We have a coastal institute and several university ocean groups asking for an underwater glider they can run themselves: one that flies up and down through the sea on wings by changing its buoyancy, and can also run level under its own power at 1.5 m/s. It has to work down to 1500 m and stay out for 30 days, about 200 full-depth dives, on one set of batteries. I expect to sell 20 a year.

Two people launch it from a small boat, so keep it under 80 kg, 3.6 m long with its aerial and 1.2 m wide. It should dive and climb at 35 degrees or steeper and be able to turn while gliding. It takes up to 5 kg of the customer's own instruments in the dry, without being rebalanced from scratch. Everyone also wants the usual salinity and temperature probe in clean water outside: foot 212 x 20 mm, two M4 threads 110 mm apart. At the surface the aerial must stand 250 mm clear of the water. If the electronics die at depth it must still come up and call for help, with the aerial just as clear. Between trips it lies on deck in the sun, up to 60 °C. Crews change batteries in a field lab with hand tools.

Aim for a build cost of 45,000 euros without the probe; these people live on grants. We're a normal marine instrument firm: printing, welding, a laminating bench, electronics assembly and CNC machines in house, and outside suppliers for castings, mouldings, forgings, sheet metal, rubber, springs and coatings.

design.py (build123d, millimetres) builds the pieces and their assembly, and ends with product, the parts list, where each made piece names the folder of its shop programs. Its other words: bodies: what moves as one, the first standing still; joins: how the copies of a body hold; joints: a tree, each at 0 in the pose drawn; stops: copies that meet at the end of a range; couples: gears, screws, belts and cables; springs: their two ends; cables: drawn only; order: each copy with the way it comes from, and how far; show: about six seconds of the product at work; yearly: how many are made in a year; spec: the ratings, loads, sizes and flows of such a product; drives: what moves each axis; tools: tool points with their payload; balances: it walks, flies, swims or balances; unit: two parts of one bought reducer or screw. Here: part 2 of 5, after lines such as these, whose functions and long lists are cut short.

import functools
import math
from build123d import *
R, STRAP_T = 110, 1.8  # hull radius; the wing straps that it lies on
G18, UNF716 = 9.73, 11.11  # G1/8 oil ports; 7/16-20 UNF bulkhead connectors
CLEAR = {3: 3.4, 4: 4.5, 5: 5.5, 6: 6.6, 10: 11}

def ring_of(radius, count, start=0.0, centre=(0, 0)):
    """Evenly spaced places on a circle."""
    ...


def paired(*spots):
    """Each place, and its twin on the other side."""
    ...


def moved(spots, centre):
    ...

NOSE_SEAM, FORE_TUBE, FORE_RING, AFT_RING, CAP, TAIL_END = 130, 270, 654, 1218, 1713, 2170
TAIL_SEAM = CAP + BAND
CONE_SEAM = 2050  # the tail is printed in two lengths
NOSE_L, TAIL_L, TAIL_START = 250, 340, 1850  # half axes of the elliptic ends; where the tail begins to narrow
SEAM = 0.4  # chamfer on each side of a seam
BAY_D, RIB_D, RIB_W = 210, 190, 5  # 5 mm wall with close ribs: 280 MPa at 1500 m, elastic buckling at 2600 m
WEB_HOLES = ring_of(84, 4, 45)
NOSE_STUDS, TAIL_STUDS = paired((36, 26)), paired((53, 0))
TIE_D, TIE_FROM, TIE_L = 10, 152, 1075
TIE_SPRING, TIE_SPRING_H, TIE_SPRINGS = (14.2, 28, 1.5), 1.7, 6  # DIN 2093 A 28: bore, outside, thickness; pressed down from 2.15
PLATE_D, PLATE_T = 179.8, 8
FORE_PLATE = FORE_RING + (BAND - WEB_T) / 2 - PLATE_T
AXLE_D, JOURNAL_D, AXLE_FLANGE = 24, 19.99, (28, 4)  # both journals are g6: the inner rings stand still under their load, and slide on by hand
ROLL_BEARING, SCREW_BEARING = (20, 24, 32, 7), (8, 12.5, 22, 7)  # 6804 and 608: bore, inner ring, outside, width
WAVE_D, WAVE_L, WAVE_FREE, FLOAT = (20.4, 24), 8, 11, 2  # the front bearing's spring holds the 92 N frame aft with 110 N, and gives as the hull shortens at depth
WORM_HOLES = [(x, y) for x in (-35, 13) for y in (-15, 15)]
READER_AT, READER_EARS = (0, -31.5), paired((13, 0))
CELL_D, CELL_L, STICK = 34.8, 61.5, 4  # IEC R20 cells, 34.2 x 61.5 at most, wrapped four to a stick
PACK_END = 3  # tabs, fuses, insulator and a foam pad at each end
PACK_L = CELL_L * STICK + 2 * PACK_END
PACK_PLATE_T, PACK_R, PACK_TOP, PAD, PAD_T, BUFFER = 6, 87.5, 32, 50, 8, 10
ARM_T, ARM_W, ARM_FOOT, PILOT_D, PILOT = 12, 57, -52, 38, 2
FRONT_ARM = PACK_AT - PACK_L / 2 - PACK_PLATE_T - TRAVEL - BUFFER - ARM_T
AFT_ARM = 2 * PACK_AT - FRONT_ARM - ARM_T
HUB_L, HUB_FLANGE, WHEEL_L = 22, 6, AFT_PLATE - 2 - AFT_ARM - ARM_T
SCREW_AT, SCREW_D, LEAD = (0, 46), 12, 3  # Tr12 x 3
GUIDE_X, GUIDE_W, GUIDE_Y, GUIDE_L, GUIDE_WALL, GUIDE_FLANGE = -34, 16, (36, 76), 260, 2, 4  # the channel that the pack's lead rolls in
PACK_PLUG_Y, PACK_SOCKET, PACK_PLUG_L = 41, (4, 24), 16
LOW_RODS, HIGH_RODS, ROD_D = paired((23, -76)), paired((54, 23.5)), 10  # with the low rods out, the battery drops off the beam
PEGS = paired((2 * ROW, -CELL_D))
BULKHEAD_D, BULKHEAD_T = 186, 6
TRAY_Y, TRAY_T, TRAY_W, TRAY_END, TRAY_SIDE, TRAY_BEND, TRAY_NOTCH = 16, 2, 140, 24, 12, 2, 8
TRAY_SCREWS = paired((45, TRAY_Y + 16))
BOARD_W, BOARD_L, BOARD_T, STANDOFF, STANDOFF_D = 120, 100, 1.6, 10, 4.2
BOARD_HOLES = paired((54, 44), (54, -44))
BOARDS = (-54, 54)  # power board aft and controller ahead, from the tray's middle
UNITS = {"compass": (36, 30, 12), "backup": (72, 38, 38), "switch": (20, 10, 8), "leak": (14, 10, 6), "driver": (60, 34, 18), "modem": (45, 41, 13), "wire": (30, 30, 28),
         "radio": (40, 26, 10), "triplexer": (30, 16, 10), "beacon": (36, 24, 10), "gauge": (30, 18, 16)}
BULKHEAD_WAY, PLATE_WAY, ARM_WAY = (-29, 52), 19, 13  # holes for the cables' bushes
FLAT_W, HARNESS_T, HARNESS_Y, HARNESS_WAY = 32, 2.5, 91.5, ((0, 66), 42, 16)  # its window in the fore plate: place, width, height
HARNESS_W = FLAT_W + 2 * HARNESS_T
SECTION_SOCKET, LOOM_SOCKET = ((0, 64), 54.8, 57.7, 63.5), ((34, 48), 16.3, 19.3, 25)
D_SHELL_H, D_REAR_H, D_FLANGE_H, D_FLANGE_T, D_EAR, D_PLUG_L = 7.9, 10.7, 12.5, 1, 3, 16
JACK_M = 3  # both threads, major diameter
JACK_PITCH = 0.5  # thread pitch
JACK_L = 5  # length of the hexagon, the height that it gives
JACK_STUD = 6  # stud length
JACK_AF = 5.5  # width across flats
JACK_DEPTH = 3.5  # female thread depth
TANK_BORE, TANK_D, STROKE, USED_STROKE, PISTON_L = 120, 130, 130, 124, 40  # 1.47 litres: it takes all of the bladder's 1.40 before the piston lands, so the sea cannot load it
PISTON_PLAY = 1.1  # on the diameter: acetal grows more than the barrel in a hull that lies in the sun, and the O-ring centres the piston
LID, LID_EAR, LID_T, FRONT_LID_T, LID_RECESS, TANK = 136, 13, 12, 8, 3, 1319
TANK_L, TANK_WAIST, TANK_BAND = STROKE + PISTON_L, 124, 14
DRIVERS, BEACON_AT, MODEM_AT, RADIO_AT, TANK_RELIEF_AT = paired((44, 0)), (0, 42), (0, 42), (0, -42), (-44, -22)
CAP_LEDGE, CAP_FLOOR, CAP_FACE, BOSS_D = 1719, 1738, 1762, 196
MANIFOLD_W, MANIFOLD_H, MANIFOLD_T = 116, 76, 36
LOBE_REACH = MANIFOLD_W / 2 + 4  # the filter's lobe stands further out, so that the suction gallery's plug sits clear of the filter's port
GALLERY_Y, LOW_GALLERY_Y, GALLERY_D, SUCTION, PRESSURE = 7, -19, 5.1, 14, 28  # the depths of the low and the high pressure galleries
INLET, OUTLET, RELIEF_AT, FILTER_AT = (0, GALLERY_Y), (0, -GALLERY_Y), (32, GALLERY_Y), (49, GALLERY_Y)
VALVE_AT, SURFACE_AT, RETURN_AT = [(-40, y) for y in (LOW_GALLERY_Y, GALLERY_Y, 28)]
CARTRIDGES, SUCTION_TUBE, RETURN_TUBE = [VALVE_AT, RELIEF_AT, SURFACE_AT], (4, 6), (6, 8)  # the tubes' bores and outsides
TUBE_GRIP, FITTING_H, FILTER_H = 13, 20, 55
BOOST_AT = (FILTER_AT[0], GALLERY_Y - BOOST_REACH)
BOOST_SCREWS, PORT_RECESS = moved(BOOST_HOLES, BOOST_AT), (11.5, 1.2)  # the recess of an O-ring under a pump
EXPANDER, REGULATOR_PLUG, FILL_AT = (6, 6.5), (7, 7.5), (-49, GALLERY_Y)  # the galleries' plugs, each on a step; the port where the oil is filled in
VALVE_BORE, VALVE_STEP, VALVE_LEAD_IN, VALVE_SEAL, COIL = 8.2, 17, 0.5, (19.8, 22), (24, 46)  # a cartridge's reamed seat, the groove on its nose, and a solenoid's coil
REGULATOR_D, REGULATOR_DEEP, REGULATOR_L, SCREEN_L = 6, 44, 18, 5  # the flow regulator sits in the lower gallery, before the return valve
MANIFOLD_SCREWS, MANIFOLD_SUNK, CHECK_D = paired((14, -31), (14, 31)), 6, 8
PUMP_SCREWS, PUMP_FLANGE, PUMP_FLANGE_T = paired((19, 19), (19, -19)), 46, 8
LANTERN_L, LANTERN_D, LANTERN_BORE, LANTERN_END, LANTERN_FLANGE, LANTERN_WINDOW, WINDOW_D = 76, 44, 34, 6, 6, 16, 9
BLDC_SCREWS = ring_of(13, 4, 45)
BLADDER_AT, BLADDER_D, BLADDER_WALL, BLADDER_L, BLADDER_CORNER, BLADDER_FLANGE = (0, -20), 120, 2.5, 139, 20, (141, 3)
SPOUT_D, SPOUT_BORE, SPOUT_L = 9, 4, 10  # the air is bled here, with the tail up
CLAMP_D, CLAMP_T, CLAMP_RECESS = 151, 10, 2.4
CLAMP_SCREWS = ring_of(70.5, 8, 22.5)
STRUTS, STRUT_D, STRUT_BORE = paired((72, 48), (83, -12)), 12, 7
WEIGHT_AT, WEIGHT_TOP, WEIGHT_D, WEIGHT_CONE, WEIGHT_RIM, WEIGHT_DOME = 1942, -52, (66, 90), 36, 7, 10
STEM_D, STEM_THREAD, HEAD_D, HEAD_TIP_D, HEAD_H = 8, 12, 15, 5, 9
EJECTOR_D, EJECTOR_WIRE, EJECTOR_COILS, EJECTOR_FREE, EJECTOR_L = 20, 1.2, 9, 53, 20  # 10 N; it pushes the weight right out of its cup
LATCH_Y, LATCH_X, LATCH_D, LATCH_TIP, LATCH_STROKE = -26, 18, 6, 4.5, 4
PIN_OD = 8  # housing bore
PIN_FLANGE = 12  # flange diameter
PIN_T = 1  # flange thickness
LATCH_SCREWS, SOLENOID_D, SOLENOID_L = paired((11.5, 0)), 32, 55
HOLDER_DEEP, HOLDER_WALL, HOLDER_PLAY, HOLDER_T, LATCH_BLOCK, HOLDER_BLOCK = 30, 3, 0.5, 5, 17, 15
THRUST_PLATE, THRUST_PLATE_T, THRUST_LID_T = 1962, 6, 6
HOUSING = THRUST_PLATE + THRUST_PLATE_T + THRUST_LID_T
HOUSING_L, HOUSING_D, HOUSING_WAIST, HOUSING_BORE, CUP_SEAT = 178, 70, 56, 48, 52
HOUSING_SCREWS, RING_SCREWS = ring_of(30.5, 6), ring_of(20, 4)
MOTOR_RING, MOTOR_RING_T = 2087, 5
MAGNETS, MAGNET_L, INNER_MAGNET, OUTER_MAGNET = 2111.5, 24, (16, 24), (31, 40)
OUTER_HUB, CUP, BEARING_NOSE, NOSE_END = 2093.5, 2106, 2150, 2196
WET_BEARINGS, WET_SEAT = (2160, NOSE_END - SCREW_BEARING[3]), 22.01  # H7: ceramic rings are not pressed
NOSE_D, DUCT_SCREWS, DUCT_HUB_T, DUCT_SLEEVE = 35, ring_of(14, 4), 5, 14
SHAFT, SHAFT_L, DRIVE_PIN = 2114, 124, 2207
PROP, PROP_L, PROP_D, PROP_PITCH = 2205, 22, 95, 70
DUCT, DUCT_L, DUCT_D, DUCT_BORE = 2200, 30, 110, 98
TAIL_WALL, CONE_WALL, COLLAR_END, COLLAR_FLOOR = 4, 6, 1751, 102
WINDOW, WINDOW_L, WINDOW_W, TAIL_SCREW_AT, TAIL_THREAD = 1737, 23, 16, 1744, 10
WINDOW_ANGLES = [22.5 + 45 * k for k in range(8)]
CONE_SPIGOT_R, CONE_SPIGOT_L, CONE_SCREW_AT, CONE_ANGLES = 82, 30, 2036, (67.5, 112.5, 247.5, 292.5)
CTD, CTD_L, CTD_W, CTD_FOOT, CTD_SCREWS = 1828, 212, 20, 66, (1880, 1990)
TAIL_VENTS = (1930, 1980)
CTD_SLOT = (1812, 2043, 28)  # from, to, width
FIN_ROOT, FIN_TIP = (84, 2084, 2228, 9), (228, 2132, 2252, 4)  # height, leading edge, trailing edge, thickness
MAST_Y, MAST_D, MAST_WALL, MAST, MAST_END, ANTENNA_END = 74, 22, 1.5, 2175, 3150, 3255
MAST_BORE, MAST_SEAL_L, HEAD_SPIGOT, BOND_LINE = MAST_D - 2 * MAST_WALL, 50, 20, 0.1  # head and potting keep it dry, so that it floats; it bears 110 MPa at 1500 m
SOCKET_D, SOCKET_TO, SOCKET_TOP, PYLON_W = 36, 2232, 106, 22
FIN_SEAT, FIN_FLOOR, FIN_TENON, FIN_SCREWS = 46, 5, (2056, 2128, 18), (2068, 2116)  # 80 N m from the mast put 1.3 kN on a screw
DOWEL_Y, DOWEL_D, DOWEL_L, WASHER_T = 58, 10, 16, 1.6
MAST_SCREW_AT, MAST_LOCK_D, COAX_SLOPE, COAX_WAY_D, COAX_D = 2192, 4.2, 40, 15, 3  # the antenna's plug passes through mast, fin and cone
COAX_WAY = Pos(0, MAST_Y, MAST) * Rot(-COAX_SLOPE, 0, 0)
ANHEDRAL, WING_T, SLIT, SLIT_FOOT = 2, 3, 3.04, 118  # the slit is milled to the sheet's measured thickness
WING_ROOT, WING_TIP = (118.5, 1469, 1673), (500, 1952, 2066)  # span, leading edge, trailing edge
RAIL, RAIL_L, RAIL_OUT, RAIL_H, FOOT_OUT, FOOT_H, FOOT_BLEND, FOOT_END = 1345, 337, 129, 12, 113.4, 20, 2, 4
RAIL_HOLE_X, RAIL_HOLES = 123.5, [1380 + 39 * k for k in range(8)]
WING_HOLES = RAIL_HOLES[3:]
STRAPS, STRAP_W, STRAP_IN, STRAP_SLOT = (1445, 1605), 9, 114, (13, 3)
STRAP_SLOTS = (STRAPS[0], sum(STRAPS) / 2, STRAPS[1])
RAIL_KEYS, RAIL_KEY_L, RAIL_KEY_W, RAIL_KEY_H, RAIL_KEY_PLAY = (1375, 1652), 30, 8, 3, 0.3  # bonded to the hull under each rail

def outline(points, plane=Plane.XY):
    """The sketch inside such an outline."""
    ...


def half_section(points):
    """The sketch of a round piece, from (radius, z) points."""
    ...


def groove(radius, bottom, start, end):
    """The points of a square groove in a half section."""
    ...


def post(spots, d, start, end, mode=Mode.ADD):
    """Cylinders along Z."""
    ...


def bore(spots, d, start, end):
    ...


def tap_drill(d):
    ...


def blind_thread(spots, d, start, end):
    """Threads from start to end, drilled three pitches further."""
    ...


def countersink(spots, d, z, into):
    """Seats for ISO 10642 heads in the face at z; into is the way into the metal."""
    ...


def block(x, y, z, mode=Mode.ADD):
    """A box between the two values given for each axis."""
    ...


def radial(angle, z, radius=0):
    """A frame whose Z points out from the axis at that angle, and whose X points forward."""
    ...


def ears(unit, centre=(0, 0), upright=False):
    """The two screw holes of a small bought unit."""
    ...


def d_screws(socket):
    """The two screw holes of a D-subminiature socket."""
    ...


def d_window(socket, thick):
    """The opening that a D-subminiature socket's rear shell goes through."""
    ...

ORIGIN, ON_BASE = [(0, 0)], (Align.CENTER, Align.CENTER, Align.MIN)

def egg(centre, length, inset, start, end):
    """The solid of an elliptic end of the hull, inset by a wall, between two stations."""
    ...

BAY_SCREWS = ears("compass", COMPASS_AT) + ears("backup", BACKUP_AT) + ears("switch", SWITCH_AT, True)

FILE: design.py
def make_bulkhead():
    with BuildPart() as plate:
        with BuildSketch():
            Circle(BULKHEAD_D / 2)
            with Locations(*WEB_HOLES):
                Circle(12, mode=Mode.SUBTRACT)  # lets a driver through to the fore plate's screws
            fillet([v for v in vertices() if abs(math.hypot(v.X, v.Y) - BULKHEAD_D / 2) < 0.01 and abs(v.Y) > 1], 2)
        extrude(amount=BULKHEAD_T)
        bore(ORIGIN, CLEAR[TIE_D], 0, BULKHEAD_T)
        bore([BULKHEAD_WAY], PLATE_WAY, 0, BULKHEAD_T)
        d_window(LOOM_SOCKET, BULKHEAD_T)
        bore(paired((60, 2)), 34, 0, BULKHEAD_T)  # lightening
        bore(LOW_RODS, CLEAR[5], 0, BULKHEAD_T)
        bore(PEGS, 6.2, 0, BULKHEAD_T)
        bore(TRAY_SCREWS, CLEAR[4], 0, BULKHEAD_T)
        bore(BAY_SCREWS + d_screws(LOOM_SOCKET), 3, 0, BULKHEAD_T)
    return plate.part


TRAY_STANDOFFS = [(x, y + shift) for shift in BOARDS for x, y in BOARD_HOLES]


def channel(width, height, plane):
    """The sketch of a bent U."""
    half, r, t = width / 2, TRAY_BEND, TRAY_T
    return outline([(-half, height), (-half, 0, "r", r + t), (half, 0, "r", r + t), (half, height), (half - t, height), (half - t, t, "r", r), (t - half, t, "r", r), (t - half, height)], plane)


def make_tray():
    """Lies flat on XY, with Y along the hull."""
    with BuildPart() as tray:
        extrude(channel(PACK_L, TRAY_END, Plane.YZ), amount=TRAY_W / 2 - TRAY_NOTCH, both=True)
        extrude(channel(TRAY_W, TRAY_SIDE, Plane.XZ), amount=PACK_L / 2 - TRAY_NOTCH, both=True)
        bore(TRAY_STANDOFFS, STANDOFF_D, 0, TRAY_T)
        with Locations(Rot(90, 0, 0)):
            bore(moved(TRAY_SCREWS, (0, -TRAY_Y)), CLEAR[4], -PACK_L, PACK_L)
    return tray.part


def bare_board():
    with BuildPart() as board:
        with BuildSketch():
            Rectangle(BOARD_W, BOARD_L)
        extrude(amount=BOARD_T)
        bore(BOARD_HOLES, 3.2, 0, BOARD_T)
    return board.part


def make_power_board():
    return bare_board()


def make_control_board():
    return bare_board()


# ---------------------------------------------------------------- buoyancy engine

BARREL_SECTION = [(TANK_BORE / 2, 0, "c", 0.7), (TANK_D / 2, 0, "c", 0.5), *groove(TANK_D / 2, TANK_WAIST / 2, TANK_BAND, TANK_L - TANK_BAND),
                  (TANK_D / 2, TANK_L, "c", 0.5), (TANK_BORE / 2, TANK_L, "c", 0.3)]
PISTON_D, PISTON_GROOVE, PISTON_HOLLOW = TANK_BORE - PISTON_PLAY, (29, 32.4), 30
PISTON_SECTION = [(54, 0, "c", 0.5), (PISTON_D / 2, 0, "c", 1), *groove(PISTON_D / 2, TANK_BORE / 2 - 2.6, *PISTON_GROOVE),
                  (PISTON_D / 2, PISTON_L, "c", 1), (0, PISTON_L), (0, PISTON_HOLLOW), (54, PISTON_HOLLOW, "r", 4)]
LID_GROOVE = (TANK_BORE + 2, 2.8, 1.55)  # inner diameter, width, depth


def make_tank_barrel():
    with BuildPart() as barrel:
        revolve(half_section(BARREL_SECTION), Axis.Z)
    return barrel.part


def make_tank_piston():
    with BuildPart() as piston:
        revolve(half_section(PISTON_SECTION), Axis.Z)
        blind_thread(ORIGIN, 3, PISTON_HOLLOW, PISTON_HOLLOW + 6)  # anchors the sensor's wire
    return piston.part


FRONT_LID_SCREWS = ears("wire") + ears("beacon", BEACON_AT) + [p for spot in DRIVERS for p in ears("driver", spot, True)]
AFT_LID_SCREWS = ears("modem", MODEM_AT) + ears("radio", RADIO_AT) + ears("triplexer")


def tank_lid(thick, recess):
    with BuildPart() as lid:
        with BuildSketch():
            Circle(LID / 2)
            for ear in WEB_HOLES[:2]:
                SlotCenterPoint((0, 0), ear, LID_EAR)
            fillet([v for v in vertices() if abs(math.hypot(v.X, v.Y) - LID / 2) < 0.01 and min(abs(v.X), abs(v.Y)) > 1], 7)
        extrude(amount=thick)
        bore(ORIGIN, TANK_D + 0.2, *recess)
        bore(WEB_HOLES, CLEAR[5], 0, thick)
    return lid.part


def make_tank_front_lid():
    with BuildPart() as lid:
        add(tank_lid(FRONT_LID_T, (FRONT_LID_T - LID_RECESS, FRONT_LID_T)))
        bore(ORIGIN, 6.5, 0, FRONT_LID_T)
        bore([(0, -37)], 32, 0, FRONT_LID_T)  # vents the dry side of the piston
        bore(FRONT_LID_SCREWS, 3, 0, FRONT_LID_T)
    return lid.part


def make_tank_aft_lid():
    inner, width, depth = LID_GROOVE
    with BuildPart() as lid:
        add(tank_lid(LID_T, (0, LID_RECESS)))
        with BuildSketch(Plane.XY.offset(LID_RECESS)):
            Circle(inner / 2 + width)
            Circle(inner / 2, mode=Mode.SUBTRACT)
        extrude(amount=depth, mode=Mode.SUBTRACT)
        bore([RETURN_AT, FILL_AT, TANK_RELIEF_AT], G18, 0, LID_T)  # G1/8
        bore([BOOST_AT], 6.5, 0, LID_T)
        bore([BOOST_AT], PORT_RECESS[0], LID_T - PORT_RECESS[1], LID_T)
        blind_thread(AFT_LID_SCREWS + BOOST_SCREWS, 3, LID_T, LID_T - 5.5)
    return lid.part


def side_mouth(angle, y, z, reach=MANIFOLD_W / 2):
    return Pos(0, y, 0) * radial(angle, z, reach)


def foot_mouth(x, z):
    return Pos(x, 0, 0) * radial(270, z, MANIFOLD_H / 2)


PAST_MIDDLE = 2
# Each gallery's mouth and length
GALLERIES = [*[(side_mouth(0, GALLERY_Y, z, LOBE_REACH), LOBE_REACH + PAST_MIDDLE) for z in (SUCTION, PRESSURE)], (side_mouth(180, GALLERY_Y, PRESSURE), MANIFOLD_W / 2 + PAST_MIDDLE),
             (foot_mouth(RETURN_AT[0], SUCTION), MANIFOLD_H / 2 + RETURN_AT[1] + 4), (foot_mouth(0, PRESSURE), MANIFOLD_H / 2 + GALLERY_Y)]
REGULATOR_MOUTH = side_mouth(180, LOW_GALLERY_Y, PRESSURE)


def make_manifold():
    """Suction gallery: filter, pump inlet and the relief valve's side. Pressure galleries: check valve, bladder, regulator and the valves' noses.
    Return gallery: the solenoid valves' sides and the return port."""
    x, y = MANIFOLD_W / 2, MANIFOLD_H / 2
    rim = [(-x, -y, "r", 14), (PUMP_FLANGE / 2, -y, "r", 6), (PUMP_FLANGE / 2 + 3, GALLERY_Y - 11, "r", 9), (LOBE_REACH, GALLERY_Y - 11, "r", 5),
           (LOBE_REACH, GALLERY_Y + 11, "r", 5), (PUMP_FLANGE / 2 + 3, GALLERY_Y + 11, "r", 9), (PUMP_FLANGE / 2, y, "r", 6), (-x, y, "r", 14)]
    with BuildPart() as manifold:
        extrude(outline(rim), amount=MANIFOLD_T, dir=(0, 0, 1))
        bore(MANIFOLD_SCREWS, CLEAR[5], 0, MANIFOLD_T)
        bore(MANIFOLD_SCREWS, 10, 0, MANIFOLD_SUNK)
        blind_thread(PUMP_SCREWS, 4, 0, 9)
        bore([INLET, OUTLET], PORT_RECESS[0], 0, PORT_RECESS[1])
        bore([INLET, FILTER_AT], 4.1, 0, SUCTION)
        bore([RETURN_AT], RETURN_TUBE[0], 0, SUCTION)
        blind_thread([FILTER_AT, RETURN_AT], G18, 0, 8)  # G1/8
        bore([OUTLET], CHECK_D, 0, SUCTION)
        bore([OUTLET], 4.1, 0, MANIFOLD_T)
        bore([OUTLET], 12.5, MANIFOLD_T - 1.55, MANIFOLD_T)
        blind_thread(CARTRIDGES, 12, 0, 9)  # cartridge cavities M12 x 1
        bore(CARTRIDGES, tap_drill(12), 0, VALVE_STEP)
        bore(CARTRIDGES, VALVE_BORE, 0, PRESSURE - 4)
        with Locations(*[(*spot, VALVE_STEP) for spot in CARTRIDGES]):  # 60 degree lead-in for the nose's O-ring
            Cone(VALVE_BORE / 2 + VALVE_LEAD_IN, VALVE_BORE / 2, VALVE_LEAD_IN / math.tan(math.radians(30)), align=ON_BASE, mode=Mode.SUBTRACT)
        bore(CARTRIDGES, 4.1, 0, PRESSURE)
        for mouth, length in GALLERIES:
            with Locations(mouth):
                bore(ORIGIN, GALLERY_D, 0, -length)
                bore(ORIGIN, EXPANDER[0], 0, -EXPANDER[1])
        with Locations(REGULATOR_MOUTH):
            bore(ORIGIN, GALLERY_D, 0, -x)
            bore(ORIGIN, REGULATOR_D, 0, -REGULATOR_DEEP)
            bore(ORIGIN, REGULATOR_PLUG[0], 0, -REGULATOR_PLUG[1])
    return manifold.part


LANTERN_SECTION = [(10, 0, "c", 0.5), (LANTERN_D / 2, 0, "c", 0.5), (LANTERN_D / 2, LANTERN_L - LANTERN_FLANGE), (31, LANTERN_L - LANTERN_FLANGE), (31, LANTERN_L),
                   (LANTERN_BORE / 2, LANTERN_L, "c", 0.5), (LANTERN_BORE / 2, LANTERN_END), (10, LANTERN_END)]


def make_lantern():
    """Centres the motor on the pump, round their coupling, and leads its heat to the aft cap and the sea."""
    with BuildPart() as lantern:
        revolve(half_section(LANTERN_SECTION), Axis.Z)
        block((-PUMP_FLANGE / 2, PUMP_FLANGE / 2), (-PUMP_FLANGE / 2, PUMP_FLANGE / 2), (0, LANTERN_L), Mode.INTERSECT)
        bore(BLDC_SCREWS, CLEAR[3], 0, LANTERN_END)
        bore(PUMP_SCREWS, CLEAR[4], LANTERN_L - LANTERN_FLANGE, LANTERN_L)
        with Locations(radial(90, LANTERN_WINDOW)):
            bore(ORIGIN, WINDOW_D, 0, LANTERN_D)  # lets a key through to the coupling
    return lantern.part


def bladder_outside():
    r, (flange, thick) = BLADDER_D / 2, BLADDER_FLANGE
    return [(flange / 2, 0), (flange / 2, thick), (r, thick, "r", 1), (r, BLADDER_L, "r", BLADDER_CORNER), (SPOUT_D / 2, BLADDER_L, "r", 2), (SPOUT_D / 2, BLADDER_L + SPOUT_L)]


def bladder_inside():
    r, crown = BLADDER_D / 2 - BLADDER_WALL, BLADDER_L - BLADDER_WALL
    return [(SPOUT_BORE / 2, BLADDER_L + SPOUT_L), (SPOUT_BORE / 2, crown, "r", 2), (r, crown, "r", BLADDER_CORNER - BLADDER_WALL), (r, 0, "r", 2)]


def make_bladder():
    """Drawn full, as at the surface."""
    with BuildPart() as bladder:
        revolve(half_section(bladder_outside() + bladder_inside()), Axis.Z)
        bore(CLAMP_SCREWS, CLEAR[4], 0, BLADDER_FLANGE[1])  # the screws key its flange
    return bladder.part


CLAMP_SECTION = [(BLADDER_FLANGE[0] / 2 + 0.5, 0), (CLAMP_D / 2, 0, "c", 0.5), (CLAMP_D / 2, CLAMP_T, "c", 0.5), (BLADDER_D / 2 + 0.5, CLAMP_T, "r", 3),
                 (BLADDER_D / 2 + 0.5, CLAMP_RECESS, "c", 1), (BLADDER_FLANGE[0] / 2 + 0.5, CLAMP_RECESS)]


def make_bladder_ring():
    with BuildPart() as ring:
        revolve(half_section(CLAMP_SECTION), Axis.Z)
        bore(CLAMP_SCREWS, CLEAR[4], 0, CLAMP_T)
    return ring.part


# ---------------------------------------------------------------- drop weight

WEIGHT_AXIS, LATCH = radial(90, WEIGHT_AT, WEIGHT_TOP), Pos(0, LATCH_Y, 0) * radial(180, WEIGHT_AT, LATCH_X)  # the solenoid lies to port, against the pitch motor's weight
WEIGHT_NECK, WEIGHT_H = LATCH_Y + LATCH_D / 2 - WEIGHT_TOP, WEIGHT_CONE + WEIGHT_RIM
DOME_R = ((WEIGHT_D[1] / 2) ** 2 + WEIGHT_DOME ** 2) / 2 / WEIGHT_DOME
WEIGHT_SECTION = [(0, -WEIGHT_H - WEIGHT_DOME), (WEIGHT_D[1] / 2, -WEIGHT_H, "arc", DOME_R), (WEIGHT_D[1] / 2, -WEIGHT_CONE), (WEIGHT_D[0] / 2, 0, "c", 1), (0, 0)]
STEM_SECTION = [(0, -STEM_THREAD), (3, -STEM_THREAD, "c", 0.7), (3, -2), (2.3, -2), (2.3, 0), (STEM_D / 2, 0), (STEM_D / 2, WEIGHT_NECK), (HEAD_D / 2, WEIGHT_NECK),
                (HEAD_D / 2, WEIGHT_NECK + 1.5), (HEAD_TIP_D / 2, WEIGHT_NECK + HEAD_H), (0, WEIGHT_NECK + HEAD_H)]


def make_drop_weight():
    """Tapered, so that it cannot bind at any pitch."""
    with BuildPart() as weight:
        revolve(half_section(WEIGHT_SECTION), Axis.Z)
        blind_thread(ORIGIN, 6, 0, -STEM_THREAD - 2)
    return weight.part


def make_weight_stem():
    """Screwed into the weight, M6. Its pointed head pushes the pin aside as it is loaded, and, being plastic, cannot gall or corrode onto it."""
    with BuildPart() as stem:
        revolve(half_section(STEM_SECTION), Axis.Z)
    return stem.part


def make_ejector_spring():
    return sleeve(EJECTOR_D - 2 * EJECTOR_WIRE, EJECTOR_D, 0, EJECTOR_L)


def make_weight_holder():
    """A cup for the weight under a block for its spring and pin, on a flange that is bolted to the thruster plate."""
    slope, way, top = (WEIGHT_D[1] - WEIGHT_D[0]) / 2 / WEIGHT_CONE, HEAD_D / 2 + 0.4, LATCH_Y + 14

    def cup(more, mode):
        with Locations(WEIGHT_AXIS * Pos(0, 0, -HOLDER_DEEP)):
            Cone(WEIGHT_D[0] / 2 + slope * HOLDER_DEEP + more, WEIGHT_D[0] / 2 + (1 - slope) * more, HOLDER_DEEP + more, align=ON_BASE, mode=mode)

    with BuildPart() as holder:
        with BuildSketch(Plane.XY.offset(THRUST_PLATE)):
            with Locations((0, WEIGHT_TOP / 2 + 4)):
                RectangleRounded(2 * TAIL_STUDS[0][0] + 18, 8 - WEIGHT_TOP, 8)
            Circle(HOUSING_D / 2 + 1, mode=Mode.SUBTRACT)  # room for the lid's screws
        extrude(amount=-HOLDER_T)
        cup(HOLDER_PLAY + HOLDER_WALL, Mode.ADD)
        block((-LATCH_X, LATCH_BLOCK), (WEIGHT_TOP, top), (WEIGHT_AT - HOLDER_BLOCK, WEIGHT_AT + HOLDER_BLOCK))
        cup(HOLDER_PLAY, Mode.SUBTRACT)
        with Locations(WEIGHT_AXIS):
            bore(ORIGIN, EJECTOR_D + 1, 0, EJECTOR_L)
            bore(ORIGIN, 2 * way, 0, top - WEIGHT_TOP)
        with Locations(WEIGHT_AXIS * Pos(0, 0, EJECTOR_L)):
            Cone(way + 1, way, 1.5, align=ON_BASE, mode=Mode.SUBTRACT)  # leads the head in
        with Locations(LATCH):
            bore(ORIGIN, SOLENOID_D + 0.6, 0, SOLENOID_L)
            bore(ORIGIN, PIN_OD, 0, -LATCH_X)  # reamed H7
            bore(ORIGIN, PIN_FLANGE + 0.6, 0, -PIN_T)
            bore(LATCH_SCREWS, CLEAR[3], 0, -LATCH_X - LATCH_BLOCK)
        bore(TAIL_STUDS, CLEAR[6], THRUST_PLATE - HOLDER_T, THRUST_PLATE)
    return holder.part


# ---------------------------------------------------------------- thruster

def make_tail_strut():
    with BuildPart() as strut:
        post(ORIGIN, STRUT_D, 0, THRUST_PLATE - CAP_FACE)
        bore(ORIGIN, STRUT_BORE, 0, THRUST_PLATE - CAP_FACE)
    return strut.part


def make_thruster_plate():
    side = [(24, -40, "r", 20), (92, -24, "r", 10), (92, 4, "r", 10), (50, 14, "r", 6), (87, 46, "r", 9), (72, 63, "r", 9), (28, 38, "r", 15)]
    with BuildPart() as plate:
        extrude(outline(side + [(-x, *rest) for x, *rest in side[::-1]]), amount=THRUST_PLATE_T, dir=(0, 0, 1))
        bore(STRUTS, CLEAR[6], 0, THRUST_PLATE_T)
        bore(HOUSING_SCREWS, CLEAR[4], 0, THRUST_PLATE_T)
        bore(TAIL_STUDS, 6, 0, THRUST_PLATE_T)
        bore(ORIGIN, 26, 0, THRUST_PLATE_T)
    return plate.part


LID_SEAL = (THRUST_LID_T + 4, THRUST_LID_T + 6.7)
THRUSTER_LID_SECTION = [(UNF716 / 2, 0), (HOUSING_D / 2, 0, "c", 0.5), (HOUSING_D / 2, THRUST_LID_T, "c", 0.3), (HOUSING_BORE / 2 - 0.03, THRUST_LID_T),
                        *groove(HOUSING_BORE / 2 - 0.03, HOUSING_BORE / 2 - 1.6, *LID_SEAL), (HOUSING_BORE / 2 - 0.03, THRUST_LID_T + 10, "c", 0.7), (UNF716 / 2, THRUST_LID_T + 10)]


def make_thruster_lid():
    with BuildPart() as lid:
        revolve(half_section(THRUSTER_LID_SECTION), Axis.Z)
        bore(HOUSING_SCREWS, CLEAR[4], 0, THRUST_LID_T)
    return lid.part


SHELF, SHELF_T, CUP_FLANGE = MOTOR_RING - HOUSING, 6, 13
HOUSING_SECTION = [(HOUSING_BORE / 2, 0, "c", 0.8), (HOUSING_D / 2, 0, "c", 0.3), *groove(HOUSING_D / 2, HOUSING_WAIST / 2, 18, HOUSING_L - 18), (HOUSING_D / 2, HOUSING_L, "c", 0.3),
                   (CUP_SEAT / 2, HOUSING_L, "c", 0.8), (CUP_SEAT / 2, HOUSING_L - 2 - CUP_FLANGE), (HOUSING_BORE / 2, HOUSING_L - 2 - CUP_FLANGE),
                   *groove(HOUSING_BORE / 2, 16.3, SHELF, SHELF - SHELF_T)]


def make_thruster_housing():
    with BuildPart() as housing:
        revolve(half_section(HOUSING_SECTION), Axis.Z)
        blind_thread(HOUSING_SCREWS, 4, 0, 10)
        blind_thread(HOUSING_SCREWS, 4, HOUSING_L, HOUSING_L - 10)
        bore(RING_SCREWS, CLEAR[4], SHELF - SHELF_T, SHELF)
    return housing.part


MOTOR_RING_SECTION = [(10, 0, "c", 0.3), (HOUSING_BORE / 2 - 0.05, 0, "c", 0.5), (HOUSING_BORE / 2 - 0.05, MOTOR_RING_T, "c", 0.3), (10, MOTOR_RING_T, "c", 0.3)]


def make_motor_ring():
    with BuildPart() as ring:
        revolve(half_section(MOTOR_RING_SECTION), Axis.Z)
        bore(RING_SCREWS, 4, 0, MOTOR_RING_T)
        bore(BLDC_SCREWS, CLEAR[3], 0, MOTOR_RING_T)
    return ring.part


SKIRT, OUTER_BOSS, OUTER_FLOOR, OUTER_SCREW, INNER_COLLAR = MAGNETS - OUTER_HUB, 8.5, 11.5, 4.5, 11

OUTER_HUB_SECTION = [(3.01, 0, "c", 0.3), (OUTER_BOSS, 0, "c", 0.5), (OUTER_BOSS, OUTER_BOSS), (23, OUTER_BOSS, "c", 0.5), (23, SKIRT + MAGNET_L, "c", 0.3), (OUTER_MAGNET[1] / 2 + 0.03, SKIRT + MAGNET_L, "c", 0.3),
                     (OUTER_MAGNET[1] / 2 + 0.03, SKIRT), (17, SKIRT), (17, OUTER_FLOOR), (3.01, OUTER_FLOOR)]
INNER_HUB_SECTION = [(4.01, 0, "c", 0.3), (INNER_MAGNET[0] / 2 - 0.03, 0, "c", 0.5), (INNER_MAGNET[0] / 2 - 0.03, MAGNET_L), (INNER_COLLAR, MAGNET_L),
                     (INNER_COLLAR, MAGNET_L + 8, "c", 0.5), (4.01, MAGNET_L + 8, "c", 0.3)]


def make_outer_hub():
    with BuildPart() as hub:
        revolve(half_section(OUTER_HUB_SECTION), Axis.Z)
        with Locations(radial(0, OUTER_SCREW)):
            bore(ORIGIN, 4, 0, 9)
    return hub.part


def make_inner_hub():
    with BuildPart() as hub:
        revolve(half_section(INNER_HUB_SECTION), Axis.Z)
        with Locations(radial(0, MAGNET_L + 4)):
            bore(ORIGIN, 4, 0, 12)
    return hub.part


CUP_L, CUP_FLOOR = BEARING_NOSE - CUP, 4.5
CUP_SEAL = (CUP_L - 5.1, CUP_L - 2.4)
CUP_SECTION = [(0, 0), (14.5, 0, "c", 1), (14.5, CUP_L - CUP_FLANGE), (CUP_SEAT / 2 - 0.03, CUP_L - CUP_FLANGE, "c", 0.3), *groove(CUP_SEAT / 2 - 0.03, CUP_SEAT / 2 - 1.6, *CUP_SEAL),
               (CUP_SEAT / 2 - 0.03, CUP_L, "c", 0.3), (12.7, CUP_L, "c", 0.5), (12.7, CUP_FLOOR), (0, CUP_FLOOR)]


def make_barrier_cup():
    """Keeps the sea from the motor; the magnets pull through its wall."""
    with BuildPart() as cup:
        revolve(half_section(CUP_SECTION), Axis.Z)
    return cup.part


BEARING_NOSE_L = NOSE_END - BEARING_NOSE
BEARING_NOSE_SECTION = [(9, 0, "c", 0.5), (CUP_SEAT / 2 - 0.03, 0, "c", 0.5), (CUP_SEAT / 2 - 0.03, 2), (HOUSING_D / 2, 2, "c", 0.3), (HOUSING_D / 2, 8, "c", 0.5), (NOSE_D / 2, 8),
                        (NOSE_D / 2, BEARING_NOSE_L, "c", 0.5), (WET_SEAT / 2, BEARING_NOSE_L, "c", 0.3),
                        (WET_SEAT / 2, WET_BEARINGS[0] - BEARING_NOSE), (9, WET_BEARINGS[0] - BEARING_NOSE)]


def make_bearing_nose():
    with BuildPart() as nose:
        revolve(half_section(BEARING_NOSE_SECTION), Axis.Z)
        bore(HOUSING_SCREWS, CLEAR[4], 2, 8)
        blind_thread(DUCT_SCREWS, 3, BEARING_NOSE_L, BEARING_NOSE_L - 8.5)
    return nose.part


COLLAR, SHAFT_STEP = (WET_BEARINGS[0] + SCREW_BEARING[3] - SHAFT, WET_BEARINGS[1] - SHAFT), PROP + PROP_L - SHAFT - 1
SHAFT_FLAT = MAGNETS + MAGNET_L + 4 - SHAFT
SHAFT_SECTION = [(0, 0), (4, 0, "c", 0.5), *groove(4, 5.5, *COLLAR), (4, SHAFT_STEP - 2), (2.3, SHAFT_STEP - 2), (2.3, SHAFT_STEP), (3, SHAFT_STEP), (3, SHAFT_L, "c", 0.7), (0, SHAFT_L)]


def make_propeller_shaft():
    """Its end is threaded M6."""
    with BuildPart() as shaft:
        revolve(half_section(SHAFT_SECTION), Axis.Z)
        block((3, 5), (-5, 5), (SHAFT_FLAT - 3, SHAFT_FLAT + 3), Mode.SUBTRACT)  # flat for the set screw
        with Locations(radial(0, DRIVE_PIN - SHAFT)):
            bore(ORIGIN, 2, -5, 5)
    return shaft.part


BLADE = [(9, 17, 4), (18, 23, 3.4), (28, 29, 2.8), (38, 32, 2.2), (49, 30, 1.8)]  # radius, chord, thickness


def blade_section(r, chord, thick):
    """The sketch of a blade at one radius, set to the pitch."""
    slope = math.degrees(math.atan(PROP_PITCH / (2 * math.pi * r)))
    with BuildSketch(Plane(Pos(r, 0, PROP_L / 2 + 1) * Rot(slope, 0, 0) * Plane.YZ.location)) as sketch:
        with BuildLine():
            for side in (1, -1):
                ThreePointArc((-chord / 2, side * 0.5), (0, side * thick / 2), (chord / 2, side * 0.5))
                Line((side * chord / 2, 0.5), (side * chord / 2, -0.5))
        make_face()
    return sketch.sketch


def make_propeller():
    with BuildPart() as blade:
        loft([blade_section(*sizes) for sizes in BLADE])
        post(ORIGIN, PROP_D, 0, PROP_L, Mode.INTERSECT)
    with BuildPart() as propeller:
        revolve(half_section([(0, 0), (13, 0), (13, PROP_L - 5), (8, PROP_L, "arc", 7), (0, PROP_L)]), Axis.Z)
        with PolarLocations(0, 3, 90):
            add(blade.part)
        bore(ORIGIN, 8.3, 0, PROP_L)
        block((-8.5, 8.5), (-1.15, 1.15), (0, DRIVE_PIN - PROP + 1), Mode.SUBTRACT)  # slot for the drive pin
    return propeller.part


def make_duct():
    """The blue ring round the propeller; its hub keeps the wet bearings in."""
    lip, inner, outer = DUCT - NOSE_END, DUCT_BORE / 2, DUCT_D / 2
    with BuildPart() as duct:
        revolve(half_section([(inner, lip, "r", 2.9), (outer, lip, "r", 2.9), (outer, lip + 12, "r", 40), (inner + 2.4, lip + DUCT_L, "r", 1), (inner, lip + DUCT_L, "r", 1)]), Axis.Z)
        post(ORIGIN, NOSE_D + 7, -DUCT_SLEEVE, DUCT_HUB_T)
        for angle in (45, 135, 225, 315):
            strut = [(20, -DUCT_SLEEVE + 1), (inner + 2, lip + 1), (inner + 2, lip + 9), (20, DUCT_HUB_T - 0.5)]
            extrude(outline(strut, Plane(Rot(0, 0, angle) * Plane.XZ.location)), amount=2.5, both=True)
        bore(ORIGIN, NOSE_D + 0.4, -DUCT_SLEEVE, 0)
        bore(ORIGIN, 18, 0, DUCT_HUB_T)
        bore(DUCT_SCREWS, CLEAR[3], 0, DUCT_HUB_T)
    return duct.part


# ---------------------------------------------------------------- tail

def tail_body(inset, start, end):
    return egg(TAIL_START, TAIL_L, inset, start, end)


CONE_SEAT = CONE_SPIGOT_R + 4


def make_tail_fairing():
    with BuildPart() as room:
        post(ORIGIN, 2 * (R - TAIL_WALL), COLLAR_END, TAIL_START)
        add(tail_body(TAIL_WALL, TAIL_START, CONE_SEAM - CONE_SPIGOT_L))
        post(ORIGIN, BOSS_D + 0.4, TAIL_SEAM, COLLAR_END)
        post(ORIGIN, 2 * CONE_SPIGOT_R + 0.5, CONE_SEAM - CONE_SPIGOT_L, CONE_SEAM)
        for z in CTD_SCREWS:
            block((-18, 18), (CTD_FOOT - 8, R), (z - 8, z + 8), Mode.SUBTRACT)  # leaves the CTD's stirrups
    with BuildPart() as fairing:
        post(ORIGIN, 2 * R, TAIL_SEAM, TAIL_START)
        chamfer(fairing.edges().sort_by(Axis.Z)[0], SEAM)
        add(tail_body(0, TAIL_START, CONE_SEAM))
        add(room.part, mode=Mode.SUBTRACT)
        block((-CTD_SLOT[2] / 2, CTD_SLOT[2] / 2), (CTD_FOOT, R), CTD_SLOT[:2], Mode.SUBTRACT)
        with Locations(*[radial(90, z) for z in CTD_SCREWS]):
            bore(ORIGIN, CLEAR[4], 0, CTD_FOOT)
            bore(ORIGIN, 10, -R, 0)  # drains, which also let a driver in
        with Locations(WEIGHT_AXIS):
            bore(ORIGIN, WEIGHT_D[1] + 6, 0, -R)  # the drop weight's way out
        with Locations(*[radial(a, z) for a in (64, 116) for z in TAIL_VENTS]):
            bore(ORIGIN, 6, 80, R)
        with Locations(*[Rot(0, 0, a) for a in WINDOW_ANGLES]):
            block((COLLAR_FLOOR, R), (-WINDOW_W / 2, WINDOW_W / 2), (WINDOW, WINDOW + WINDOW_L), Mode.SUBTRACT)
        with Locations(*[radial(a, TAIL_SCREW_AT) for a in WINDOW_ANGLES]):
            bore(ORIGIN, CLEAR[5], 90, R)
        with Locations(*[radial(a, CONE_SCREW_AT) for a in CONE_ANGLES]):
            bore(ORIGIN, CLEAR[4], 70, R)
            bore(ORIGIN, 8, CONE_SEAT, R)
    return fairing.part


def make_tail_cone():
    start, end, width = FIN_TENON
    with BuildPart() as room:
        add(tail_body(CONE_WALL, CONE_SEAM + 12, TAIL_END - TAIL_WALL))
        post(ORIGIN, 2 * CONE_SPIGOT_R - 14, CONE_SEAM - CONE_SPIGOT_L, CONE_SEAM + 13)
        block((-width / 2 - CONE_WALL, width / 2 + CONE_WALL), (FIN_SEAT - FIN_FLOOR, R), (start - CONE_WALL, end + CONE_WALL), Mode.SUBTRACT)  # leaves the fin's seat
    with BuildPart() as cone:
        add(tail_body(0, CONE_SEAM, TAIL_END))
        post(ORIGIN, 2 * CONE_SPIGOT_R, CONE_SEAM - CONE_SPIGOT_L + 6, CONE_SEAM)
        add(room.part, mode=Mode.SUBTRACT)
        bore(ORIGIN, NOSE_D + 2, TAIL_END - 10, TAIL_END)
        block((-CTD_SLOT[2] / 2, CTD_SLOT[2] / 2), (CTD_FOOT, R), CTD_SLOT[:2], Mode.SUBTRACT)
        block((-width / 2 - 0.2, width / 2 + 0.2), (FIN_SEAT, R), (start - 0.2, end + 0.2), Mode.SUBTRACT)
        with Locations(*[radial(90, z) for z in FIN_SCREWS]):
            bore(ORIGIN, CLEAR[6], 0, FIN_SEAT)
            bore(ORIGIN, 10, -R, 0)  # drains, which also let a driver in
        with Locations(*[radial(a, CONE_SCREW_AT) for a in CONE_ANGLES]):
            bore(ORIGIN, 5, 60, R)
        with Locations(COAX_WAY):
            bore(ORIGIN, COAX_WAY_D, -60, 0)
    return cone.part


def foil(height, lead, trail, thick):
    """The sketch of the fin at one height."""
    with BuildSketch(Plane(origin=(0, height, lead), x_dir=(0, 0, 1), z_dir=(0, 1, 0))) as sketch:
        chord = trail - lead
        with BuildLine():
            Spline((chord, 0.6), (0.65 * chord, 0.42 * thick), (0.3 * chord, thick / 2), (0.08 * chord, 0.35 * thick), (0, 0),
                   (0.08 * chord, -0.35 * thick), (0.3 * chord, -thick / 2), (0.65 * chord, -0.42 * thick), (chord, -0.6))
            Line((chord, -0.6), (chord, 0.6))
        make_face()
    return sketch.sketch


def make_fin():
    """The blade grows out of a faceted socket for the antenna, which stands on a short pylon."""
    start, end, width = FIN_TENON
    r, (root, root_lead, *_), (tip, tip_lead, *_) = SOCKET_D / 2, FIN_ROOT, FIN_TIP
    lead = lambda y: root_lead + (y - root) * (tip_lead - root_lead) / (tip - root)
    side = [(PYLON_W / 2, MAST_Y - r + 0.5, "r", 2), (r, MAST_Y - 6, "r", 6), (r, MAST_Y + 8, "r", 6), (2, SOCKET_TOP)]
    with BuildPart() as socket:
        extrude(outline(side + [(-x, *rest) for x, *rest in side[::-1]], Plane.XY.offset(SOCKET_TO)), amount=SOCKET_TO - CONE_SEAM, dir=(0, 0, -1))
        extrude(outline([(0, lead(0)), (tip, lead(tip)), (tip, CONE_SEAM), (0, CONE_SEAM)], Plane.YZ), amount=r, both=True, mode=Mode.SUBTRACT)
    with BuildPart() as tenon:
        block((-width / 2, width / 2), (FIN_SEAT, R), (start, end))
        add(tail_body(0, CONE_SEAM, TAIL_END), mode=Mode.INTERSECT)  # flush with the cone ahead of the blade
        block((-width / 2, width / 2), (FIN_SEAT, MAST_Y + 8), (root_lead + 1, end))
    with BuildPart() as fin:
        loft([foil(*FIN_ROOT), foil(*FIN_TIP)])
        add(socket.part)
        extrude(outline([(MAST_Y, end), (MAST_Y, NOSE_END), (MAST_Y - r, NOSE_END), (34, TAIL_END - 2), (34, end)], Plane.YZ), amount=PYLON_W / 2 - 1, both=True)
        add(tail_body(-0.3, CONE_SEAM, TAIL_END + 0.3), mode=Mode.SUBTRACT)
        add(tenon.part)
        bore([(0, MAST_Y)], MAST_D + 0.3, MAST, SOCKET_TO)
        with Locations(Pos(0, MAST_Y, 0) * radial(180, MAST_SCREW_AT)):
            bore(ORIGIN, 5, 0, r)
        with Locations(COAX_WAY):
            bore(ORIGIN, COAX_WAY_D, -60, 8)
        with Locations(*[radial(90, z) for z in FIN_SCREWS]):
            bore(ORIGIN, 7, FIN_SEAT, DOWEL_Y + DOWEL_D)
        with Locations(*[Pos(0, DOWEL_Y, 0) * radial(0, z) for z in FIN_SCREWS]):
            bore(ORIGIN, DOWEL_D + 0.2, -width / 2, width / 2)
    return fin.part


MAST_LOCK = radial(180, MAST_SCREW_AT - MAST, MAST_D / 2)


def make_antenna_mast():
    """80 N m at the socket's mouth give 172 MPa, against a proof stress of 500."""
    with BuildPart() as mast:
        post(ORIGIN, MAST_D, 0, MAST_END - MAST)
        bore(ORIGIN, MAST_BORE, 0, MAST_END - MAST)
        with Locations(MAST_LOCK):
            bore(ORIGIN, MAST_LOCK_D, 0, -2 * MAST_WALL)  # takes the set screw's tip, where the potting backs the wall
    return mast.part


# ---------------------------------------------------------------- wings

def make_wing():
    """Lies flat on XY: X is the span and Y runs aft from the rail's front end."""
    (root, root_lead, root_trail), (tip, tip_lead, tip_trail) = WING_ROOT, WING_TIP
    plan = [(root, root_lead, "r", 1), (tip, tip_lead, "r", 2), (tip, tip_trail, "r", 1), (root, root_trail, "r", 2)]
    with BuildPart() as wing:
        extrude(outline([(x, z - RAIL, *edge) for x, z, *edge in plan]), amount=WING_T, dir=(0, 0, 1))
        bore([(RAIL_HOLE_X, z - RAIL) for z in WING_HOLES], CLEAR[4], 0, WING_T)
    return wing.part


@functools.cache
def make_starboard_rail():
    with BuildPart() as rail:
        with BuildSketch():
            with Locations((FOOT_OUT - 5, 0)):
                Rectangle(10, FOOT_H)
            with Locations(((FOOT_OUT + RAIL_OUT) / 2, 0)):
                Rectangle(RAIL_OUT - FOOT_OUT, RAIL_H)
            Circle(R, mode=Mode.SUBTRACT)
            fillet([v for v in vertices() if abs(v.X - FOOT_OUT) < 0.01 and abs(v.Y) < FOOT_H / 2 - 1], FOOT_BLEND)
        extrude(amount=RAIL_L)
        with BuildSketch(Plane.YZ):
            with Locations((0, RAIL_L / 2)):
                RectangleRounded(FOOT_H, RAIL_L, FOOT_END)
        extrude(amount=RAIL_OUT, mode=Mode.INTERSECT)
        block((SLIT_FOOT, RAIL_OUT), (-SLIT / 2, SLIT / 2), (0, RAIL_L), Mode.SUBTRACT)
        with BuildSketch(Plane.XZ):
            with Locations(*[(STRAP_IN + STRAP_SLOT[1] / 2, z - RAIL) for z in STRAP_SLOTS]):
                SlotOverall(*STRAP_SLOT, rotation=90)
        extrude(amount=RAIL_H, both=True, mode=Mode.SUBTRACT)
        with Locations(*[Pos(RAIL_HOLE_X, 0, 0) * radial(90, z - RAIL) for z in RAIL_HOLES]):
            bore(ORIGIN, 4, -RAIL_H, 0)
            bore(ORIGIN, CLEAR[4], 0, RAIL_H)
            countersink(ORIGIN, 4, RAIL_H / 2, -1)
        with BuildSketch(*[Plane(radial(0, z - RAIL, R + RAIL_KEY_H + RAIL_KEY_PLAY)) for z in RAIL_KEYS]):
            SlotOverall(RAIL_KEY_L + RAIL_KEY_PLAY, RAIL_KEY_W + RAIL_KEY_PLAY)
        extrude(amount=-2 * RAIL_KEY_H, mode=Mode.SUBTRACT)
    return rail.part


def make_rail_key():
    with BuildPart() as key:
        with BuildSketch(Plane(radial(0, 0, R + RAIL_KEY_H))):
            SlotOverall(RAIL_KEY_L, RAIL_KEY_W)
        extrude(amount=-2 * RAIL_KEY_H)
        chamfer(key.faces().sort_by(Axis.X)[-1].edges(), 0.5)
        bore(ORIGIN, 2 * R, -RAIL_KEY_L, RAIL_KEY_L)
    return key.part


def make_port_rail():
    starboard = make_starboard_rail()
    with BuildPart() as rail:
        mirror(starboard, about=Plane.YZ)
    return rail.part


# ---------------------------------------------------------------- bought parts

def cap_screw(d, length):
    """ISO 4762."""
    head, key = {3: (5.5, 2.5), 4: (7, 3), 5: (8.5, 4), 6: (10, 5)}[d]
    with BuildPart() as screw:
        revolve(half_section([(0, -length), (d / 2, -length, "c", 0.12 * d), (d / 2, 0), (head / 2, 0), (head / 2, d, "c", 0.09 * d), (0, d)]), Axis.Z)
        with BuildSketch(Plane.XY.offset(d)):
            RegularPolygon(key / 2, 6, major_radius=False)
        extrude(amount=-0.55 * d, mode=Mode.SUBTRACT)
    return screw.part


def flat_screw(d, length):
    """ISO 10642."""
    with BuildPart() as screw:
        revolve(half_section([(0, -length), (d / 2, -length, "c", 0.1 * d), (d / 2, -0.62 * d), (1.12 * d, 0), (0, 0)]), Axis.Z)
        with BuildSketch():
            RegularPolygon(0.31 * d, 6, major_radius=False)
        extrude(amount=-0.44 * d, mode=Mode.SUBTRACT)
    return screw.part


def set_screw(d, length):
    """ISO 4026."""
    with BuildPart() as screw:
        revolve(half_section([(0, -length), (d / 2, -length, "c", 0.12 * d), (d / 2, 0), (0, 0)]), Axis.Z)
        with BuildSketch():
            RegularPolygon(d / 4, 6, major_radius=False)
        extrude(amount=-0.48 * d, mode=Mode.SUBTRACT)
    return screw.part


def hexagon(across, start, end):
    with BuildSketch(Plane.XY.offset(start)) as sketch:
        RegularPolygon(across / 2, 6, major_radius=False)
    extrude(sketch.sketch, amount=end - start)


def hex_bolt(d, length):
    """ISO 4017, M6."""
    with BuildPart() as bolt:
        hexagon(10, 0, 4)
        post(ORIGIN, d, -length, 0)
    return bolt.part


def button_screw(d, length):
    """ISO 7380, M6."""
    with BuildPart() as screw:
        revolve(half_section([(0, -length), (d / 2, -length, "c", 0.6), (d / 2, 0), (5.25, 0), (5.25, 0.5), (2.2, 3.3, "arc", 5), (0, 3.3)]), Axis.Z)
        with BuildSketch(Plane.XY.offset(3.3)):
            RegularPolygon(2, 6, major_radius=False)
        extrude(amount=-2, mode=Mode.SUBTRACT)
    return screw.part


def make_shoulder_screw():
    """ISO 7379, 8 x 25."""
    with BuildPart() as screw:
        revolve(half_section([(0, -11), (3, -11, "c", 0.6), (3, 0), (4, 0), (4, 25), (6.5, 25), (6.5, 30.5, "c", 0.6), (0, 30.5)]), Axis.Z)
        with BuildSketch(Plane.XY.offset(30.5)):
            RegularPolygon(2, 6, major_radius=False)
        extrude(amount=-3.3, mode=Mode.SUBTRACT)
    return screw.part


def make_cross_dowel():
    with BuildPart() as dowel:
        post(ORIGIN, DOWEL_D, -DOWEL_L / 2, DOWEL_L / 2)
        chamfer(dowel.edges().filter_by(GeomType.CIRCLE), 0.5)
        with Locations(radial(90, 0)):
            bore(ORIGIN, 6, -DOWEL_D, DOWEL_D)
        block((-0.75, 0.75), (-DOWEL_D, DOWEL_D), (DOWEL_L / 2 - 1.5, DOWEL_L), Mode.SUBTRACT)  # the slot shows which way the thread runs
    return dowel.part


def make_disc_spring():
    """Drawn as it sits, under the tie rod's load."""
    inside, outside, thick = TIE_SPRING
    with BuildPart() as disc:
        revolve(half_section([(outside / 2, 0), (outside / 2, thick), (inside / 2, TIE_SPRING_H), (inside / 2, TIE_SPRING_H - thick)]), Axis.Z)
    return disc.part


def make_wave_spring():
    """Drawn as it sits; its last turn is wound tight, and clings to the journal."""
    with BuildPart() as spring:
        post(ORIGIN, WAVE_D[1], 0, WAVE_L)
        bore(ORIGIN, WAVE_D[0], 0, WAVE_L - 1)
        bore(ORIGIN, JOURNAL_D - 0.05, 0, WAVE_L)
    return spring.part


def hex_nut(d, collar=0.0):
    """ISO 4032; with a nylon collar, ISO 10511."""
    across, high = {4: (7, 3.2), 5: (8, 4.7), 6: (10, 5.2)}[d]
    with BuildPart() as nut:
        hexagon(across, 0, high)
        if collar:
            post(ORIGIN, across - 0.7, high, high + collar)
        bore(ORIGIN, d, 0, high + collar)
    return nut.part


def sleeve(inside, outside, start, end):
    """Any plain ring, tube or, with no inside, rod."""
    with BuildPart() as ring:
        post(ORIGIN, outside, start, end)
        if inside:
            bore(ORIGIN, inside, start, end)
    return ring.part


def bearing(sizes):
    """The inner and the outer ring."""
    inside, land, outside, width = sizes
    return sleeve(inside, land, 0, width), sleeve(land + 0.5, outside, 0, width)


def o_ring(inside, cord):
    with BuildPart() as ring:
        Torus((inside + cord) / 2, cord / 2)
    return ring.part


def unit(name):
    """A potted unit with two ears."""
    width, height, thick = UNITS[name]
    with BuildPart() as case:
        with BuildSketch():
            RectangleRounded(width, height, 2)
        extrude(amount=thick)
        with BuildSketch():
            SlotOverall(width + 16, 8)
        extrude(amount=2)
        bore(ears(name), CLEAR[3], 0, 2)
    return case.part


def battery(cells, socket=False):
    """Sticks of lithium D cells, tabbed and wrapped as one, with pegs at both ends."""
    with BuildPart() as pack:
        with BuildSketch():
            with Locations(*cells):
                Circle(CELL_D / 2 + 0.1)
        extrude(amount=PACK_L)
        with BuildSketch(*[Plane.XY.offset(PACK_END + k * CELL_L - 0.5) for k in range(1, STICK)]):
            Circle(PACK_R)
            with Locations(*cells):
                Circle(CELL_D / 2 - 1, mode=Mode.SUBTRACT)
        extrude(amount=1, mode=Mode.SUBTRACT)  # between the cells
        post(PEGS, 6, -4, PACK_L + 4)
        if socket:
            block((GUIDE_X - 5, GUIDE_X + 5), (CELL_D / 2, PACK_PLUG_Y + 6), PACK_SOCKET)
            with Locations((GUIDE_X, PACK_PLUG_Y, PACK_SOCKET[1])):
                add(make_pack_plug(), mode=Mode.SUBTRACT)
    return pack.part


def make_pack_plug():
    with BuildPart() as plug:
        block((-4.5, 4.5), (-5, 5), (0, PACK_PLUG_L))
        extrude(outline([(-3, -4), (3, -4), (3, 4, "c", 2), (-3, 4, "c", 2)]), amount=8, dir=(0, 0, -1))
    return plug.part


def motor_case(d, length, boss, screws, shaft):
    """A round motor or gearmotor, its face on z = 0."""
    with BuildPart() as case:
        sensor_cap = [(0, -length), (d / 2 - 2, -length, "c", 1), (d / 2 - 2, 14 - length), (d / 2, 14 - length)]
        revolve(half_section([*sensor_cap, *groove(d / 2, d / 2 - 0.4, -0.37 * length, -0.36 * length), (d / 2, 0, "c", 0.4), (boss / 2, 0), (boss / 2, 2), (0, 2)]), Axis.Z)
        bore(screws, 3, -7, 0)
        bore(ORIGIN, shaft + 0.1, -7, 2)
    return case.part


def motor_shaft(d, length, flat):
    with BuildPart() as shaft:
        post(ORIGIN, d, -7, length)
        chamfer(shaft.edges().sort_by(Axis.Z)[-1], 0.4)
        block((flat, d), (-d, d), (max(length - 15, 2), length), Mode.SUBTRACT)
    return shaft.part


def make_worm_gearmotor():
    with BuildPart() as motor:
        with BuildSketch():
            with Locations((-11, 0)):
                RectangleRounded(58, 40, 3)
        extrude(amount=-33)
        post(ORIGIN, 13, 0, 1)
        with Locations(radial(180, -16.5)):
            post(ORIGIN, 31.5, 40, 92)
            block((-1.4, 1.4), (-10.6, -10.1), (92, 97))
            block((-1.4, 1.4), (10.1, 10.6), (92, 97))
        bore(WORM_HOLES, 4, -6, 0)
        bore(ORIGIN, 8.1, -7, 1)
    return motor.part


SCREW_END = 27  # the lead screw's driven end


def make_lead_screw():
    between = AFT_ARM - FRONT_ARM - ARM_T
    with BuildPart() as screw:
        post(ORIGIN, SCREW_D, 0, between)
        post(ORIGIN, SCREW_BEARING[0], -SCREW_END, between + SCREW_BEARING[3])
        block((-5, -3), (-5, 5), (-SCREW_END, -11), Mode.SUBTRACT)
    return screw.part


def make_lead_nut():
    with BuildPart() as nut:
        post(ORIGIN, 36, 0, 5)
        post(ORIGIN, 20, -25, 0)
        bore(ORIGIN, SCREW_D + 0.1, -25, 5)
        bore(ring_of(14, 4, 45), CLEAR[3], 0, 5)
    return nut.part


def stud(thread, depth, d, height, tube=None):
    """A round part on a threaded stud that points to -z; a fitting takes a tube of the given bore and outside."""
    with BuildPart() as part:
        post(ORIGIN, thread, -depth, 0)
        post(ORIGIN, d, 0, height)
        chamfer(part.edges().sort_by(Axis.Z)[-1], 0.8)
        if tube:
            bore(ORIGIN, tube[0], -depth, height)
            bore(ORIGIN, tube[1], height - TUBE_GRIP, height)
    return part.part


def make_fill_plug():
    with BuildPart() as plug:
        add(stud(G18, 8, 14, 4))
        with BuildSketch(Plane.XY.offset(4)):
            RegularPolygon(2.5, 6, major_radius=False)
        extrude(amount=-5, mode=Mode.SUBTRACT)
    return plug.part


def make_roll_reader():
    with BuildPart() as reader:
        block((-8, 8), (-6, 6), (0, FRONT_ARM - HUB_L + 7 - FORE_PLATE - PLATE_T))
        block((-17, 17), (-4, 4), (0, 2))
        bore(READER_EARS, CLEAR[3], 0, 2)
    return reader.part


def d_shell(width):
    """The sketch of a D-subminiature shell, which fits one way only."""
    half = D_SHELL_H / 2
    return outline([(1.4 - width / 2, -half, "r", 2), (width / 2 - 1.4, -half, "r", 2), (width / 2, half, "r", 2), (-width / 2, half, "r", 2)], Plane.XY.offset(D_FLANGE_T))


def d_flange(apart, start, thick):
    with BuildSketch(Plane.XY.offset(start)) as flange:
        RectangleRounded(apart + 6, D_FLANGE_H, 1)
        with Locations(*paired((apart / 2, 0))):
            Circle(1.6, mode=Mode.SUBTRACT)
    extrude(flange.sketch, amount=thick)


def d_socket(socket):
    """Its flange stands on z = 0."""
    _, mating, rear, apart = socket
    with BuildPart() as part:
        d_flange(apart, 0, D_FLANGE_T)
        extrude(d_shell(mating), amount=6, dir=(0, 0, 1))
        with BuildSketch():
            RectangleRounded(rear, D_REAR_H, 2)
        extrude(amount=-10)
    return part.part


def d_plug(socket):
    """The ears of its hood lie on the socket's jack posts."""
    _, mating, _, apart = socket
    with BuildPart() as plug:
        with BuildSketch(Plane.XY.offset(D_FLANGE_T)):
            RectangleRounded(mating + 1.6, 14, 2)
        extrude(amount=D_PLUG_L)
        d_flange(apart, D_FLANGE_T + JACK_L, D_EAR)
        extrude(d_shell(mating), amount=6, dir=(0, 0, 1), mode=Mode.SUBTRACT)
    return plug.part


def make_jack_standoff():
    up, down = (Align.CENTER, Align.CENTER, Align.MIN), (Align.CENTER, Align.CENTER, Align.MAX)
    with BuildPart() as standoff:
        Cylinder(0.59 * JACK_AF, JACK_L, align=up)
        chamfer(standoff.edges().filter_by(GeomType.CIRCLE), 0.08 * JACK_AF)  # turned ends, which cut the hexagon's corners
        with BuildSketch():
            RegularPolygon(JACK_AF / 2, 6, major_radius=False, rotation=30)
        extrude(amount=JACK_L, mode=Mode.INTERSECT)
        with Locations((0, 0, JACK_L)):
            Cylinder(JACK_M / 2, JACK_DEPTH, align=down, mode=Mode.SUBTRACT)  # female thread, at its major diameter
        Cylinder(JACK_M / 2 - 0.65 * JACK_PITCH, 1.5 * JACK_PITCH, align=down)  # undercut
        with Locations((0, 0, -1.5 * JACK_PITCH)):
            Cylinder(JACK_M / 2, JACK_STUD - 1.5 * JACK_PITCH, align=down)  # stud
        chamfer(standoff.edges().group_by(Axis.Z)[0], 0.6 * JACK_PITCH)
    return standoff.part


def make_harness_clip():
    """The harness is sprung in between its lips."""
    half, low = HARNESS_W / 2, HARNESS_Y - HARNESS_T / 2
    with BuildPart() as clip:
        block((-half - 2, half + 2), (low - 1.4, R), (-5, 5))
        block((-half - 2, half + 2), (BAY_D / 2 - 3.5, R), (-10, 10))
        post(ORIGIN, BAY_D, -10, 10, Mode.INTERSECT)
        block((-half - 0.3, half + 0.3), (low - 0.2, low + HARNESS_T + 0.3), (-5, 5), Mode.SUBTRACT)
        block((5 - half, half - 5), (low - 2, low), (-5, 5), Mode.SUBTRACT)
    return clip.part


def cable_bush(hole, length):
    """Its flange stands on z = 0."""
    with BuildPart() as bush:
        post(ORIGIN, hole - 0.1, -length, 0)
        post(ORIGIN, hole + 3, 0, 1.5)
        bore(ORIGIN, hole - 4, -length, 1.5)
    return bush.part
